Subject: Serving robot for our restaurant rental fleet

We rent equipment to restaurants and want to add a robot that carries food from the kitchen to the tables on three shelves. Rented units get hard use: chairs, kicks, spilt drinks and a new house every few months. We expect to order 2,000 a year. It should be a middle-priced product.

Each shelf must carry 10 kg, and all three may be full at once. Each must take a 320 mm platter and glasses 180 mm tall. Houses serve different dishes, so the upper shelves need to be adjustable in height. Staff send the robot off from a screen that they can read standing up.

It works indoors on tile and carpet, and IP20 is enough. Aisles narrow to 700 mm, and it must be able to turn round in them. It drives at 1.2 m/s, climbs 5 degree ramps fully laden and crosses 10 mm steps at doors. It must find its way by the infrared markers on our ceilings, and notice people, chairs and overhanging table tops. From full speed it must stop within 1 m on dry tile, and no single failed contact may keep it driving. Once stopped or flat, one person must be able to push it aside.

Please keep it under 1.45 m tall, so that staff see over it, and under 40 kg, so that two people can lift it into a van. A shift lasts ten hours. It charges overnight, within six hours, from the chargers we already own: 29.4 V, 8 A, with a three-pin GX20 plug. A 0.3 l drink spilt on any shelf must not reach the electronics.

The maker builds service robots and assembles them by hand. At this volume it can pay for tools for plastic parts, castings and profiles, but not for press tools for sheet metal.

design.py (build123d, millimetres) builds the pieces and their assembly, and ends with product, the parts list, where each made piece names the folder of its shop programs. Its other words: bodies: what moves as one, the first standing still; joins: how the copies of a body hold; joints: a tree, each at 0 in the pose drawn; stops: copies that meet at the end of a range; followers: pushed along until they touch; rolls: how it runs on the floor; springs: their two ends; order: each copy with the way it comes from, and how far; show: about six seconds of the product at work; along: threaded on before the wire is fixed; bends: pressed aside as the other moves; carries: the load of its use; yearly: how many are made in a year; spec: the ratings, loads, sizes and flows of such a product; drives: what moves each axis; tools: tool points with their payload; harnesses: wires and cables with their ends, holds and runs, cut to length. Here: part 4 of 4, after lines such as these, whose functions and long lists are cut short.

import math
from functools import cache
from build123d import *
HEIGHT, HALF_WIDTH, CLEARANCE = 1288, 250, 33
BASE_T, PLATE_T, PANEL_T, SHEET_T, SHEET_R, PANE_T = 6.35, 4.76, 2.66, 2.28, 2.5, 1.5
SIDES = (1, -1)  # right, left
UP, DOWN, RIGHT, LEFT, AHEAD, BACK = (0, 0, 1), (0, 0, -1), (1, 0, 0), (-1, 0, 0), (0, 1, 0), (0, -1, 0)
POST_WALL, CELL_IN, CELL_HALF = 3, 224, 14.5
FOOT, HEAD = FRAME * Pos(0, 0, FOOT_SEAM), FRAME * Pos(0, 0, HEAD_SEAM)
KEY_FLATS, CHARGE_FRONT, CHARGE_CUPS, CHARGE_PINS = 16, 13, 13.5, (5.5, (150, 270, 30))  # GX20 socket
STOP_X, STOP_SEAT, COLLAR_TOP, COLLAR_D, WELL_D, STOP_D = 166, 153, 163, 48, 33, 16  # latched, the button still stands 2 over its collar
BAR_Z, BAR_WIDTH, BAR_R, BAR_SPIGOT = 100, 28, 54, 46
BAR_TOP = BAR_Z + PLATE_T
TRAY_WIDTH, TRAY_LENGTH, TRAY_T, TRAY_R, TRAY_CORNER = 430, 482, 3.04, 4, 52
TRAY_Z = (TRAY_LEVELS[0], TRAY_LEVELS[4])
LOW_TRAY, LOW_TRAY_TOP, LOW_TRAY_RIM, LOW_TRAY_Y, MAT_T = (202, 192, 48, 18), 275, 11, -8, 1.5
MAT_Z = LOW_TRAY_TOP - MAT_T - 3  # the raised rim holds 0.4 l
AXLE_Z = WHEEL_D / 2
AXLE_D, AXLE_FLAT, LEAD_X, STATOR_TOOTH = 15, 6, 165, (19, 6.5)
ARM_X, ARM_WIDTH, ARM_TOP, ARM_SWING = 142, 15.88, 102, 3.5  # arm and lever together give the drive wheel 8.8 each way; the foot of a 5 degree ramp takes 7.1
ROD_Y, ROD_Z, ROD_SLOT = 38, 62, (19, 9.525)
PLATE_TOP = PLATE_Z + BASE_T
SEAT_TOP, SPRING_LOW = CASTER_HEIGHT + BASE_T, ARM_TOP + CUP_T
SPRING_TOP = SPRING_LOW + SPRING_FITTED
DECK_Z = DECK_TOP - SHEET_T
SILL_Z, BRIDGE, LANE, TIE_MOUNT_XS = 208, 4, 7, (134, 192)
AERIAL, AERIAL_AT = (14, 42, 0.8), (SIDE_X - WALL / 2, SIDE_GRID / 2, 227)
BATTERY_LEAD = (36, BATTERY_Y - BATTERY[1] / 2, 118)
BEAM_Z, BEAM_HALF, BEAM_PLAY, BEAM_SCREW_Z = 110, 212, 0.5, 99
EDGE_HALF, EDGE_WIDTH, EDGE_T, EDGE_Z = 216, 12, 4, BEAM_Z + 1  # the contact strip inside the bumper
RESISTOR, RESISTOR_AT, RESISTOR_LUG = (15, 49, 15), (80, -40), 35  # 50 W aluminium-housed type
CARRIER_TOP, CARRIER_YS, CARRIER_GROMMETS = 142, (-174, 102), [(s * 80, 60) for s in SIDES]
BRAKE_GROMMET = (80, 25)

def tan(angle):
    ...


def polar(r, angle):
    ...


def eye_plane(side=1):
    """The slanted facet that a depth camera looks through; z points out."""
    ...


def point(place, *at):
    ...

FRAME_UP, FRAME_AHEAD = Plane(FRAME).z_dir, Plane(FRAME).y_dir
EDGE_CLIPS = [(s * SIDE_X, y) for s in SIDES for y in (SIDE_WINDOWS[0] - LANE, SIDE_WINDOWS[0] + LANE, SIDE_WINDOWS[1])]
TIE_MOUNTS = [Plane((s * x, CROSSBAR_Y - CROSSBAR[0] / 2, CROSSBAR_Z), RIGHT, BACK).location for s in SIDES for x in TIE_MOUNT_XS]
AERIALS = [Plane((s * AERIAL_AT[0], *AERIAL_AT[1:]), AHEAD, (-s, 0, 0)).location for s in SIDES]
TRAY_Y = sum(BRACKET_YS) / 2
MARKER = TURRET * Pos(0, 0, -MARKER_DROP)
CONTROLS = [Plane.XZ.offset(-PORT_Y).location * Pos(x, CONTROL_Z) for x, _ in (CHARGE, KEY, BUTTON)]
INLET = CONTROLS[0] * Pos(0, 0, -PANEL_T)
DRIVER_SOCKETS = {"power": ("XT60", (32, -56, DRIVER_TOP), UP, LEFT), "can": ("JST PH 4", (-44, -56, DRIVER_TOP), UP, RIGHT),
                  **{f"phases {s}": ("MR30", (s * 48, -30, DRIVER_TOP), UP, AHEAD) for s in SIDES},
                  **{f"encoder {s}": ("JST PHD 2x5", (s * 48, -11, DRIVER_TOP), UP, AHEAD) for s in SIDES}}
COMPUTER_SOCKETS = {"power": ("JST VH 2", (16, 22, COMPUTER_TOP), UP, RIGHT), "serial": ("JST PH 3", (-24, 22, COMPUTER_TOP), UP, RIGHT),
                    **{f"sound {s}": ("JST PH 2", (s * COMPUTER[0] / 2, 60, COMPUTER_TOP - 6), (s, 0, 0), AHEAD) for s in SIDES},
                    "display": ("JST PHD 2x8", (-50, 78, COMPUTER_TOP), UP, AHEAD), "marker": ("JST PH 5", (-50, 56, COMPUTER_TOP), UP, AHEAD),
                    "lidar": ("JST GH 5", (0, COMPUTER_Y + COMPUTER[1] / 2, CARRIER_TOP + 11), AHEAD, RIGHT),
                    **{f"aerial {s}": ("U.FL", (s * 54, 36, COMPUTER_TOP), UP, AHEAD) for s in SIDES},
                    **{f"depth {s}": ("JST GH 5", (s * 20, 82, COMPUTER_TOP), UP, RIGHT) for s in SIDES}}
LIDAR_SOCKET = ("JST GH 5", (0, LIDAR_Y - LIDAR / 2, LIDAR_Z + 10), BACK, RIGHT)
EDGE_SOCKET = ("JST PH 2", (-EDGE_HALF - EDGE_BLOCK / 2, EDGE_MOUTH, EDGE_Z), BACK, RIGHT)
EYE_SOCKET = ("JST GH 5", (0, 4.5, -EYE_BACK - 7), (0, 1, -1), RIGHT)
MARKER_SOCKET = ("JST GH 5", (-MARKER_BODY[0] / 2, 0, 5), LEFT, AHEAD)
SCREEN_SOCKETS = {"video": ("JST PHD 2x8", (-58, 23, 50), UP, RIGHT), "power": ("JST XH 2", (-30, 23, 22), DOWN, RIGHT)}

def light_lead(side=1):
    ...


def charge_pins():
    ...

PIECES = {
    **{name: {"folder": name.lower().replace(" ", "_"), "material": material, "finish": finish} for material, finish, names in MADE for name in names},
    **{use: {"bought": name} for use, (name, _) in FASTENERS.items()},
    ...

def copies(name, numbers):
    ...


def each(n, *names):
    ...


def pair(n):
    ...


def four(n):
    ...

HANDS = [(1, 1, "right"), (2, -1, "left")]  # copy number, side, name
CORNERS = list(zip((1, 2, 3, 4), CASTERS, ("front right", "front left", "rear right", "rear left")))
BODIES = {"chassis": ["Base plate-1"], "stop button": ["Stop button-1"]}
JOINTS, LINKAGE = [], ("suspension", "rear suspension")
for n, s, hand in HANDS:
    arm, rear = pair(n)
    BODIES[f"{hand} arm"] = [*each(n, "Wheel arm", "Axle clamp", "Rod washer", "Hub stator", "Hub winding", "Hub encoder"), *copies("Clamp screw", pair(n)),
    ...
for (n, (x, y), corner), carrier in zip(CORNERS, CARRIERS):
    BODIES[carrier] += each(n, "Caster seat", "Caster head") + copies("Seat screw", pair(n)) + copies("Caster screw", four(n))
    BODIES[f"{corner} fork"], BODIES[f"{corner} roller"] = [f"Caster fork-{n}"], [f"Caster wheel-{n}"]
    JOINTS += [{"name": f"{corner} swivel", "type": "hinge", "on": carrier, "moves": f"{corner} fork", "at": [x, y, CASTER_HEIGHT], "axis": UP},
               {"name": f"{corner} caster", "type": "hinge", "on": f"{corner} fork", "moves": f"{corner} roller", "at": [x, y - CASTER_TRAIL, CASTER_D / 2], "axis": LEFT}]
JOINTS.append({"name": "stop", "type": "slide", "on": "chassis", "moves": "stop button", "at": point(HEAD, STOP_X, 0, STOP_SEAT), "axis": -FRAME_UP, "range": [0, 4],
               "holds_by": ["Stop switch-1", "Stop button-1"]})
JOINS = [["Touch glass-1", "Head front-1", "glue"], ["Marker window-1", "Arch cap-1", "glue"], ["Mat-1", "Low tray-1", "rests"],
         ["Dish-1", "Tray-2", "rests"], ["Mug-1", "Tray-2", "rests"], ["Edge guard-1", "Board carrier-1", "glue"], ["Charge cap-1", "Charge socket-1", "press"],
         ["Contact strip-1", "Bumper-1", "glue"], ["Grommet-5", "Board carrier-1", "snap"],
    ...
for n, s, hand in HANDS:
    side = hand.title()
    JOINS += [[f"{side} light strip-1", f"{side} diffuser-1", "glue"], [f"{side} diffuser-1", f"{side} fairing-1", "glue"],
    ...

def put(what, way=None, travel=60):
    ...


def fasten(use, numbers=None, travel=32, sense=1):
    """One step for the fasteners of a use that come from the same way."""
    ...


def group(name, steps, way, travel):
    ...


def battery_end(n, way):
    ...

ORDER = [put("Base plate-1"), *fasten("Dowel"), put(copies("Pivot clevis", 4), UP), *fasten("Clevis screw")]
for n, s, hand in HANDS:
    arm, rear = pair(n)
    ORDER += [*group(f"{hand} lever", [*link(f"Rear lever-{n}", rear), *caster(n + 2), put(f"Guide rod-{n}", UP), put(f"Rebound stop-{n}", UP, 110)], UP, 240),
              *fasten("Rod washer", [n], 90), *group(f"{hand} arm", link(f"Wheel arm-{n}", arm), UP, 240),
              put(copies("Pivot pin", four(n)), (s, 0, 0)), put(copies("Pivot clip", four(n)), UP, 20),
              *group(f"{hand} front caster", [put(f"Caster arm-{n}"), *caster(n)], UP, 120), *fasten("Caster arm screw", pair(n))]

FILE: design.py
ORDER += [put(copies("Spring cup", pair(1)), UP, 80), put(copies("Wheel spring", 2), UP, 80), put(copies("Spring cup", pair(2)), UP), put(copies("Spring seat", 2), UP), *fasten("Spring nut"),
          # The frame stands on its pegs and dowels, and is screwed from below in one stage while the chassis is still light
          put(copies("Side frame", 2), UP, 120), put(copies("Crossbar support", 2), UP), *fasten("Frame foot screw"), *fasten("Support foot screw"),
          put(copies("Battery rail", 2), UP), *fasten("Rail screw"), *battery_end(1, UP), put(copies("Speaker", 2), UP), *fasten("Speaker screw"),
          put("Brake resistor-1", UP), *fasten("Resistor screw"),
          *group("lidar stand", [put("Lidar bracket-1"), *fasten("Lidar nut")], UP, 60), *fasten("Lidar bracket screw"), put("Lidar-1", UP), *fasten("Lidar screw"),
          put("Bumper beam-1", UP), *fasten("Beam screw"),
          *[{"put": copies("Edge clip", range(3 * n - 2, 3 * n + 1)), "path": [(0, 0, 9), (s * 40, 0, 0)]} for n, s, _ in HANDS],
          *group("board module", [put("Board carrier-1"), *fasten("Board standoff", sense=-1), *fasten("Unit nut"), *fasten("Carrier nut"),
                                  put(copies("Grommet", (1, 2, 5)), UP), put("Edge guard-1", BACK), put(["Power board-1", "Motion board-1"], UP), *fasten("Board screw"),
                                  put(["Servo driver-1", "Computer-1"], UP), *fasten("Unit screw")], UP, 150), *fasten("Carrier screw")]
for n, s, hand in HANDS:
    ORDER += group(f"{hand} stay", [put(f"Fairing stay-{n}"), put(f"Grommet-{n + 2}", (s, 0, 0))], (s, 0, 0), 60)
ORDER += [*fasten("Stay screw"), put("Aerial-1", LEFT, 30), put("Aerial-2", RIGHT, 30),
          *[put(each(n, "Hub stator", "Hub winding", "Hub encoder") + BODIES[f"{hand} wheel"], (s, 0, 0)) for n, s, hand in HANDS],
          put(copies("Axle clamp", 2), UP), *fasten("Clamp screw"),
          *group("yoke", [put("Crossbar-1"), put("Right connector-1", RIGHT), put("Left connector-1", LEFT), *fasten("Connector screw"),
                          put(copies("Deck spacer", 2), UP), *fasten("Spacer screw", travel=50), put(copies("Tie mount", 4), BACK)], UP, 100),
          *fasten("Support top screw", travel=50), *fasten("Frame bar screw", travel=50),
          put(["Right upright-1", "Left upright-1"], FRAME_UP, 100), *fasten("Upright foot screw"), put("Top bar-1", FRAME_UP), *fasten("Upright top screw"),
          *group("head module", [put("Head bracket-1"), *fasten("Head standoff", sense=-1), *fasten("Marker nut", travel=12),
                                 put("Head board-1", FRAME_AHEAD), *fasten("Head board screw"), put("Marker camera-1", UP), *fasten("Marker screw")], FRAME_UP, 10), *fasten("Head bracket screw"),
          *group("cap", [put("Arch cap-1"), put(copies("Cap insert", 2), -FRAME_UP), put("Marker window-1", -FRAME_UP), put(["Stop switch-1", "Stop button-1"], FRAME_UP),
                         put("Stop switch nut-1", -FRAME_UP), put(copies("Cap spacer", 2), -FRAME_UP)], FRAME_UP, 200), *fasten("Cap screw"),
          *group("face", [put("Head front-1"), put(["Touch glass-1", "Display-1"], FRAME_AHEAD)], FRAME_AHEAD, 60), *fasten("Face screw", travel=70),
          put("Head back-1", -FRAME_AHEAD), *fasten("Pod screw", travel=45), *fasten("Apron screw"), put("Upright cover-1", RIGHT, 30), put("Upright cover-2", LEFT, 30),
          *group("deck", [put("Deck-1"), *fasten("Deck nut", travel=12), *[put(f"Depth camera-{n}", eye_plane(s).z_dir) for n, s, _ in HANDS],
                          *fasten("Depth camera screw", travel=12)], UP, 60), *fasten("Frame deck screw")]
for n, s, hand in HANDS:
    side = hand.title()
    ORDER += group(f"{hand} side", [put(f"{side} diffuser-1"), put(f"{side} light strip-1", (-s, 0, 0)), put(f"{side} fairing-1", (-s, 0, 0))], (s, 0, 0), 100)
ORDER += [*fasten("Fairing top screw"), *fasten("Fairing foot screw"), *group("bumper", [put("Bumper-1"), put("Contact strip-1", BACK)], AHEAD, 60), *fasten("Bumper screw"),
          *group("front", [put("Front shell-1"), *[put(f"Depth window-{n}", -eye_plane(s).z_dir, 30) for n, s, _ in HANDS]], AHEAD, 150),
          *fasten("Nose screw"),
          put("Battery-1", BACK, 340), *battery_end(2, BACK),
          *group("ports", [put("Port panel-1"), put("Charge socket-1", AHEAD), put("Charge socket nut-1", BACK), put("Charge cap-1", BACK),
                           put(["Key switch-1", "Power button-1"], BACK), put(["Key switch nut-1", "Power button nut-1"], AHEAD)], BACK, 60), *fasten("Port panel screw"),
          put("Rear shell-1", BACK, 400), *fasten("Rear shell screw"), *fasten("Front shell screw"),
          put("Low tray-1", UP), *fasten("Sealing washer"), *fasten("Low tray screw"), put("Mat-1", UP),
          put(copies("Tray bracket", (1, 3)), LEFT), put(copies("Tray bracket", (2, 4)), RIGHT), *fasten("Bracket screw")]
for n in (1, 2):
    ORDER += [*group(f"tray {n}", [put(f"Tray-{n}"), *fasten("Tray stud", range(6 * n - 5, 6 * n + 1), sense=-1)], UP, 40), *fasten("Tray nut", four(n))]
ORDER.append(put(["Dish-1", "Mug-1"], UP, 30))


# ---------------------------------------------------------------- wiring
# Rails    25.2 V  battery; charger 29.4 V 8 A through the 10 A fuse F2 and relay K2, which keeps the socket's pins dead
#          DRIVE   25.2 V, 12 A rated and 36 A peak, through the 30 A fuse F1 and the 30 A relays K3 and K1 in series to the servo driver ("Drive supply")
#          VIN     25.2 V 2.3 A through its own 4 A fuse F3, the key switch and switch Q3, which the power button turns on and the controller holds
#          RAIL    12 V 5 A converter, loaded with 3 A: computer 15 W, lidar and cameras on its USB ports 8 W, speakers 10 W, losses 3 W
#          12 V    3 A converter behind the 2 A fuse F4, loaded with 1.2 A: lights 0.35, head 0.35, the driver's logic 0.25, relay coils 0.15, motion board 0.1
#          5 V     2 A converter on the head board for the display
# Motors   servo driver, 6 A rated and 18 A peak each; "Right phases", "Right encoder" (with thermistor), and left alike; commands and logic supply in "CAN"
# Sensors  computer: "Lidar", "Right depth camera", "Left depth camera", marker camera and touch display in "Head data", speakers, aerials
# Inputs   key and power button in "Switches", socket in "Charger"; the bumper's contact strip in "Bumper"; light strips on the motion board's switch Q1
# Stop     the coil current of both relays, 0.15 A, runs through both contacts of the button ("Head supply"), so either cuts drives and precharge
#          within 20 ms without software. The controller reads both contacts and DRIVE, proves each relay at every start, and drops both
#          while the charger is plugged in, and when the contact strip is pressed or its wire breaks
# Brake    30 ms after the coils lose their current, for whatever cause, the MOSFET Q8 lays DRIVE on the 0.47 ohm 50 W resistor ("Brake"): 63 A for
#          a millisecond, then about 8 A for a second. A timer with its own store frees the wheels 5 s after the controller drops RUN or power fails,
# so that a stopped, switched-off or flat robot can be wheeled; on a slope the controller keeps RUN up
def header(board, ref):
    return {"board": f"{board} board-1", "ref": ref}


def plugged(copy, socket, place=Pos()):
    plug, at, out, row = socket
    mouth = place * Plane(at, x_dir=row, z_dir=out).location
    return {"on": copy, "by": plug, "at": point(mouth, 0, 0, 0), "out": tuple(Plane(mouth).z_dir), "row": tuple(Plane(mouth).x_dir)}


def leads(copy, at, out, row, pitch, by="lead"):
    return {"on": copy, "by": by, "at": at, "out": tuple(out), "row": tuple(row), "pitch": pitch}


def tie(copy, at, along):
    return {"tie": copy, "at": at, "along": along}


def tape(copy, at, along):
    return {"by": "tape", "on": copy, "at": at, "along": tuple(along)}


def sill(n, r):
    return tie(f"Edge clip-{n}", (*EDGE_CLIPS[n - 1], SILL_Z + BRIDGE + r), RIGHT)


def wires(a, b, size, amps, *cores, first=1):
    """Pin to pin, in the order of the cores; each is "net colour"."""
    return [[core.split()[0], f"{a}.{pin + 1}", f"{b}.{pin + first}", f"{size} {core.split()[1]}", amps] for pin, core in enumerate(cores)]


def usb(a, b):
    return {"kind": "USB cable", "d": 3.2, "from": a, "to": b, "amps": 0.4}


def jumper(name, after, a, b, way, cover=None, **rest):
    """A harness of one run from a to b."""
    return {"name": name, "after": after, "ends": {"a": a, "b": b}, "runs": [{"via": ["a", *way, "b"], **({"cover": cover} if cover else {})}], **rest}


def motor_lead(name, n, s, lane, socket, lengths, cover=None, **conductors):
    """Rises from the axle in a bow that takes up the suspension's travel, and is tied in the side frame's window."""
    return jumper(name, WHEELS_IN, leads(f"Hub stator-{n}", (s * LEAD_X, 4 * lane, AXLE_Z + 13), (-s * tan(12), 0, 1), AHEAD, 2.4 if lane < 0 else 0.5),
                  plugged("Servo driver-1", DRIVER_SOCKETS[f"{socket} {s}"]), [lengths[0], (s * 154, 6 * lane - 10, 180), "sill", lengths[1]], cover,
                  holds={"sill": sill(3 * n - 2 + (lane > 0), 2.7)}, **conductors)


def riser(n, s, hand, r):
    """Holds of a bundle of radius r from the crossbar, up the rear channel of an upright, to the top bar."""
    out, wall = polar(BAR_R + PLATE_T + r, 45), Vector(233, -28) + polar(r + 0.4, 51)  # taped to the channel's slanted wall
    return {**{name: tie(f"Tie mount-{k}", point(TIE_MOUNTS[k - 1], 0, 0, BRIDGE + r), RIGHT) for name, k in zip(("bar", "end"), pair(n))},
            **{f"up{k}": tape(f"{hand.title()} upright-1", point(FOOT, s * wall.X, wall.Y, 28 + k * RISER_PITCH), FRAME_UP) for k in range(RISER_TAPES)},
            "bend": tie("Top bar-1", point(HEAD, s * (CELL_IN - BAR_R + out.X), -7, BAR_Z - BAR_R + out.Y), tuple(FRAME_UP - Vector(s, 0, 0))),
            "top": tie("Top bar-1", point(HEAD, s * 122, 5, BAR_TOP + r + 0.8), RIGHT)}


RISER_PITCH, RISER_TAPES = 132, 7
RISER = [step for k in range(RISER_TAPES) for step in (RISER_PITCH + 0.4, f"up{k}")][1:]
BOARDS_IN, WHEELS_IN, CAP_ON, PACK_IN, PORTS_IN = "Stay screw-4", "Clamp screw-4", "Cap screw-2", "Battery screw-4", "Port panel screw-2"
ENCODER_CORES = [[net, str(pin), str(pin), colour, 0.05] for pin, (net, colour) in
                 enumerate(zip("+5V GND A B HALL_U HALL_V HALL_W TEMP".split(), "red black white grey yellow green blue brown".split()), 1)]
MOTION_SIGNALS = {"STOP1": "yellow", "STOP2": "orange", "ENABLE": "green", "RUN": "brown", "DRIVEN": "violet", "LEVEL": "white", "BUTTON": "blue", "HOLD": "pink", "INLET": "grey"}
HARNESSES = [
    jumper("Battery", PACK_IN, leads("Battery-1", BATTERY_LEAD, BACK, RIGHT, 6), header("Power", "J1"), [170, (50, -196, 140), (66, -196, 186), (76, -178, 204)],
           wires=wires("a", "b", "AWG12 silicone", 23, "GND black", "BAT red")),
    jumper("Drive supply", BOARDS_IN, header("Power", "J4"), {**plugged("Servo driver-1", DRIVER_SOCKETS["power"]), "keyed": "label"}, [105, (55, -72, 210)],
           wires=wires("a", "b", "AWG12 silicone", 20, "GND black", "DRIVE red")),
    jumper("Motion supply", BOARDS_IN, header("Power", "J7"), header("Motion", "J1"), [110, (-34, -134, 190)],
           wires=[*wires("a", "b", "AWG24", 0.7, "+12V red", "GND black"),
                  *[[net, f"a.{pin}", f"b.{pin}", f"AWG26 {colour}", 0.01] for pin, (net, colour) in enumerate(MOTION_SIGNALS.items(), 3)]]),
    jumper("CAN", BOARDS_IN, header("Motion", "J2"), plugged("Servo driver-1", DRIVER_SOCKETS["can"]), [65, (-45, -72, 183)], "twisted",
           wires=wires("a", "b", "AWG26", 0.25, "CANH yellow", "CANL green", "GND black", "+12V red")),
    jumper("Lidar", BOARDS_IN, plugged("Lidar-1", LIDAR_SOCKET), plugged("Computer-1", COMPUTER_SOCKETS["lidar"]), [115], cables=[usb("a", "b")]),
    {"name": "Computer supply", "after": BOARDS_IN, "ends": {"a": header("Power", "J5"), "b": plugged("Computer-1", COMPUTER_SOCKETS["power"])},
     "holds": {"carrier": tape("Board carrier-1", (86, -38, CARRIER_TOP + 2), AHEAD)},
     "runs": [["a", 95, (84, -80, 184), "carrier", 140, (66, 8, 176), (34, 20, 192), "b"]],
     "wires": wires("a", "b", "AWG20", 3, "RAIL red", "GND black")},
    {"name": "Serial", "after": BOARDS_IN, "ends": {"a": header("Motion", "J3"), "b": {**plugged("Computer-1", COMPUTER_SOCKETS["serial"]), "keyed": "label"}},
     "holds": {"carrier": tape("Board carrier-1", (-82, -38, CARRIER_TOP + 1.3), AHEAD)},
     "runs": [["a", 80, (-70, -74, 174), "carrier", 122, (-68, 6, 172), (-38, 20, 184), "b"]],
     "wires": wires("a", "b", "AWG26", 0.01, "TX>RX white", "RX>TX green", "GND black")},
    {"name": "Brake", "after": BOARDS_IN,
     "ends": {"board": {**header("Power", "J8"), "out": AHEAD},
              **{name: {**leads("Brake resistor-1", (RESISTOR_AT[0], RESISTOR_AT[1] + s * RESISTOR_LUG, PLATE_TOP + RESISTOR[2] / 2), (0, s * tan(15), 1), RIGHT, 1, "solder"),
                        "after": "Resistor screw-2"} for name, s in zip(("front", "rear"), SIDES)}},
     "holds": {"fork": {"at": (*BRAKE_GROMMET, 115), "along": UP}, "carrier": tape("Board carrier-1", (77, -22, CARRIER_TOP + 2.8), AHEAD)},
     "runs": [["front", 76, "fork"], ["rear", 132, (*RESISTOR_AT, 85), "fork"], ["fork", 95, (*BRAKE_GROMMET, CARRIER_TOP), (80, 14, 160), "carrier", 55, "board"]],
     "wires": [["DRIVE", "board.2", "front.1", "AWG16 silicone red", 10], ["BRAKE", "board.1", "rear.1", "AWG16 silicone blue", 10]]},
    {"name": "Bumper", "after": BOARDS_IN, "ends": {"a": plugged("Contact strip-1", EDGE_SOCKET), "b": header("Motion", "J6")},
     "holds": {"beam": tape("Bumper beam-1", (-125, 184, BEAM_Z + SHEET_T + 1.2), RIGHT),
               **{name: tape("Board carrier-1", (-94, y, CARRIER_TOP + 1.2), AHEAD) for name, y in (("front", 84), ("rear", -45))}},
     "runs": [{"via": ["a", 135, (-205, 180, EDGE_Z), "beam", 134, (-92, 150, 130), "front", 130, "rear", 70, "b"], "cover": "twisted"}],
     "wires": wires("a", "b", "AWG26", 0.01, "EDGE white", "GND black")},
    jumper("Charger", PORTS_IN, {**leads("Charge socket-1", point(INLET, 0, 0, -CHARGE_CUPS), AHEAD, RIGHT, 5, "solder"),
                                 "pins": {str(pin): point(INLET, at) for pin, at in enumerate(charge_pins(), 1)}},
           header("Power", "J2"), [132, (-28, -186, 130), (-16, -188, 174), (-7, -172, 187)],
           wires=[*wires("a", "b", "AWG16 silicone", 8, "CHARGE red", "GND black"), ["PLUGGED", "a.3", "b.3", "AWG20 silicone white", 0.02]]),
    {"name": "Switches", "after": PORTS_IN,
     "ends": {"key": leads("Key switch-1", point(CONTROLS[1], 0, 0, -26), AHEAD, RIGHT, 6, "solder"),
              "button": leads("Power button-1", point(CONTROLS[2], 0, 0, -18), AHEAD, RIGHT, 4, "solder"), "board": header("Power", "J3")},
     "holds": {"fork": {"at": (14, -185, 146), "along": UP}},
     "runs": [["key", 42, "fork"], ["button", 55, "fork"], {"via": ["fork", 75, (14, -174, 182), "board"], "cover": "tape"}],
     "wires": wires("key", "board", "AWG22", 2.3, "KEY red", "KEYED orange") + wires("button", "board", "AWG26", 0.01, "PRESSED blue", "GND black", first=3)},
    {"name": "Head supply", "after": CAP_ON,
     "ends": {"base": header("Power", "J6"), "head": header("Head", "J1"), "loop": header("Head", "J2"),
              "stop": leads("Stop switch-1", point(HEAD, STOP_X - 7.5, 0, STOP_SEAT - 21), LEFT, FRAME_AHEAD, 1.6)},
     "holds": {"rear": tape("Board carrier-1", (94, -50, CARRIER_TOP + 2.2), AHEAD), "front": tape("Board carrier-1", (94, 35, CARRIER_TOP + 2.2), AHEAD), **riser(*HANDS[0], 2.2)},
     "runs": [{"via": ["base", 105, (92, -114, 178), (99, -88, 166), "rear", 86, "front", 130, (93, 90, 176), "bar", 59, "end", 150, (228, 104, 222), *RISER,
                       128, "bend", 98, "top"], "cover": "sleeve"},
              ["stop", 50, "top"], ["top", 130, point(HEAD, 84, 20, 102), point(HEAD, 44, 16, 74), "head"], ["top", 140, point(HEAD, 86, 23, 98), point(HEAD, 46, 16, 60), "loop"]],
     "wires": wires("base", "head", "AWG24", 0.35, "+12V red", "STOP2 white", "+12V>LOOP1 orange", "GND black", "STOP1 yellow", "GND>LOOP2 grey")
     + [[net, f"stop.{lead}", f"loop.{pin}", f"AWG26 {colour}", 0.15]
        for lead, (net, pin, colour) in enumerate((("LOOP1", 1, "orange"), ("STOP1", 3, "yellow"), ("LOOP2", 2, "grey"), ("STOP2", 4, "white")), 1)]},
    {"name": "Head data", "after": CAP_ON,
     "ends": {"video": plugged("Computer-1", COMPUTER_SOCKETS["display"]), "usb": plugged("Computer-1", COMPUTER_SOCKETS["marker"]),
              "screen": plugged("Display-1", SCREEN_SOCKETS["video"], HEAD), "camera": plugged("Marker camera-1", MARKER_SOCKET, HEAD * MARKER)},
     "holds": riser(*HANDS[1], 3.9),
     "runs": [["video", 110, (-84, 92, 200), "bar"], ["usb", 130, (-80, 80, 206), "bar"],
              ["bar", 59, "end", 150, (-228, 103, 222), *RISER, 128, "bend", 98, "top"],
              ["top", 105, point(HEAD, -76, 21, 96), "screen"], ["top", 125, point(HEAD, -76, 13, 130), "camera"]],
     "cables": [{"kind": "LVDS and touch display cable", "d": 4.5, "from": "video", "to": "screen", "amps": 0.1}, usb("usb", "camera")]},
    jumper("Display supply", CAP_ON, header("Head", "J3"), plugged("Display-1", SCREEN_SOCKETS["power"], HEAD), [80, point(HEAD, -8, 12, 26), point(HEAD, -18, 20, 4)],
           wires=wires("a", "b", "AWG24", 0.6, "+5V red", "GND black")),
]
for n, s, hand in HANDS:
    side = hand.title()
    HARNESSES += [
        motor_lead(f"{side} phases", n, s, -1, "phases", (155, 90), "sleeve", wires=wires("a", "b", "AWG18 silicone", 6, "U yellow", "V green", "W blue")),
        motor_lead(f"{side} encoder", n, s, 1, "encoder", (150, 95), cables=[{"kind": "8x0.08 screened robot cable", "d": 4.6, "from": "a", "to": "b", "cores": ENCODER_CORES}]),
        jumper(f"{side} depth camera", CAP_ON, plugged("Computer-1", COMPUTER_SOCKETS[f"depth {s}"]), plugged(f"Depth camera-{n}", EYE_SOCKET, eye_plane(s).location),
               [145, (s * 22, 108, 226)], cables=[usb("a", "b")]),
        jumper(f"{side} aerial", "Aerial-2", leads(f"Aerial-{n}", point(AERIALS[n - 1], 0, 0, AERIAL[2]), (-s, 0, 0), UP, 1),
               {**plugged("Computer-1", COMPUTER_SOCKETS[f"aerial {s}"]), "exit": (s, 0, 0)}, [105, (s * 84, 24, 214), (s * 76, 34, 178)],
               cables=[{"kind": "coax", "d": 1.13, "from": "a", "to": "b", "amps": 0.05}]),
        jumper(f"{side} speaker", BOARDS_IN, leads(f"Speaker-{n}", (*CARRIER_GROMMETS[n - 1], PLATE_TOP + 32), UP, AHEAD, 3),
               plugged("Computer-1", COMPUTER_SOCKETS[f"sound {s}"]), [100, (*CARRIER_GROMMETS[n - 1], CARRIER_TOP)], "twisted",
               wires=wires("a", "b", "AWG24", 1.1, "OUT+ red", "OUT- black")),
        {"name": f"{side} light", "after": f"@{hand} side",
         "ends": {"strip": leads(f"{side} light strip-1", light_lead(s), (-s, 0, 0), AHEAD, 2), "board": {**header("Motion", f"J{3 + n}"), "fitted_in_place": True}},
         "holds": {"sill": sill(3 * n, 1), **({"deck": tape("Deck-1", (30, -146, DECK_Z - 1), RIGHT)} if s > 0 else {})},
         "runs": [{"via": ["strip", 140, "sill", *([118, "deck", 140] if s > 0 else [84, (-92, -114, 200)]), "board"], "cover": "bonded"}],
         "wires": wires("strip", "board", "AWG26", 0.17, "+12V red", "LED black")}]

SWIVELS = [f"{corner} swivel" for _, _, corner in CORNERS]
product = {
    "name": "Restaurant delivery robot",
    "yearly": 2000,
    "pieces": PIECES,
    "bodies": BODIES,
    "joins": JOINS,
    "joints": JOINTS,
    "stops": [{"joint": f"{hand} {name}", "at": end * ARM_SWING, "between": [f"Bump stop-{k}", f"Pivot pin-{2 * k}"]}
              for n, _, hand in HANDS for name, k in zip(LINKAGE, pair(n)) for end in SIDES],
    "springs": [{"copy": f"Wheel spring-{n}", "from": [f"{hand} cup", [s * ARM_X, ROD_Y, SPRING_LOW]], "to": [f"{hand} lever", [s * ARM_X, ROD_Y, SPRING_TOP]]}
                for n, s, hand in HANDS],
    "followers": [{"joint": f"{hand} spring", "between": each(n, "Spring cup", "Wheel arm"), "toward": -1} for n, _, hand in HANDS],
    "bends": [each(n, "Rebound stop", presser) for n, _, _ in HANDS for presser in ("Rod washer", "Wheel arm")],
    # Direct drive: 160 rpm is 1.45 m/s; the driver holds the wheels electrically
    "drives": [{"joint": f"{hand} drive", "by": each(n, "Hub stator", "Hub rotor"), "rated": 6, "peak": 18, "speed": 960, "brake": False} for n, _, hand in HANDS],
    "rolls": {"along": AHEAD, "wheels": [[f"{hand} drive", f"Hub tyre-{n}"] for n, _, hand in HANDS] + [[f"{corner} caster", f"Caster wheel-{n}"] for n, _, corner in CORNERS]},
    "tools": [{"on": "Mat-1", "at": [0, LOW_TRAY_Y, MAT_Z + MAT_T], "payload_kg": 10},
              *[{"on": f"Tray-{n}", "at": [0, TRAY_Y, z + TRAY_T], "payload_kg": 10} for n, z in enumerate(TRAY_Z, 1)]],
    "carries": [{"on": [copy], "newtons": 100} for copy in ("Low tray-1", "Tray-1", "Tray-2")],
    "harnesses": HARNESSES,
    "order": ORDER,
    "show": [{"light": True, "seconds": 0.3},
             {"move": {"roll": 800}, "seconds": 2.6},
             {"move": {"roll": 680, **dict.fromkeys(SWIVELS, 180)}, "seconds": 1},
             {"move": {"roll": 0}, "seconds": 1.8},
             {"move": {"stop": 4}, "seconds": 0.3}],
    "spec": {"size": [2 * HALF_WIDTH, 516, HEIGHT], "grams": 35000, "volts": 25.2, "ip": 20, "run_hours": 10},
}
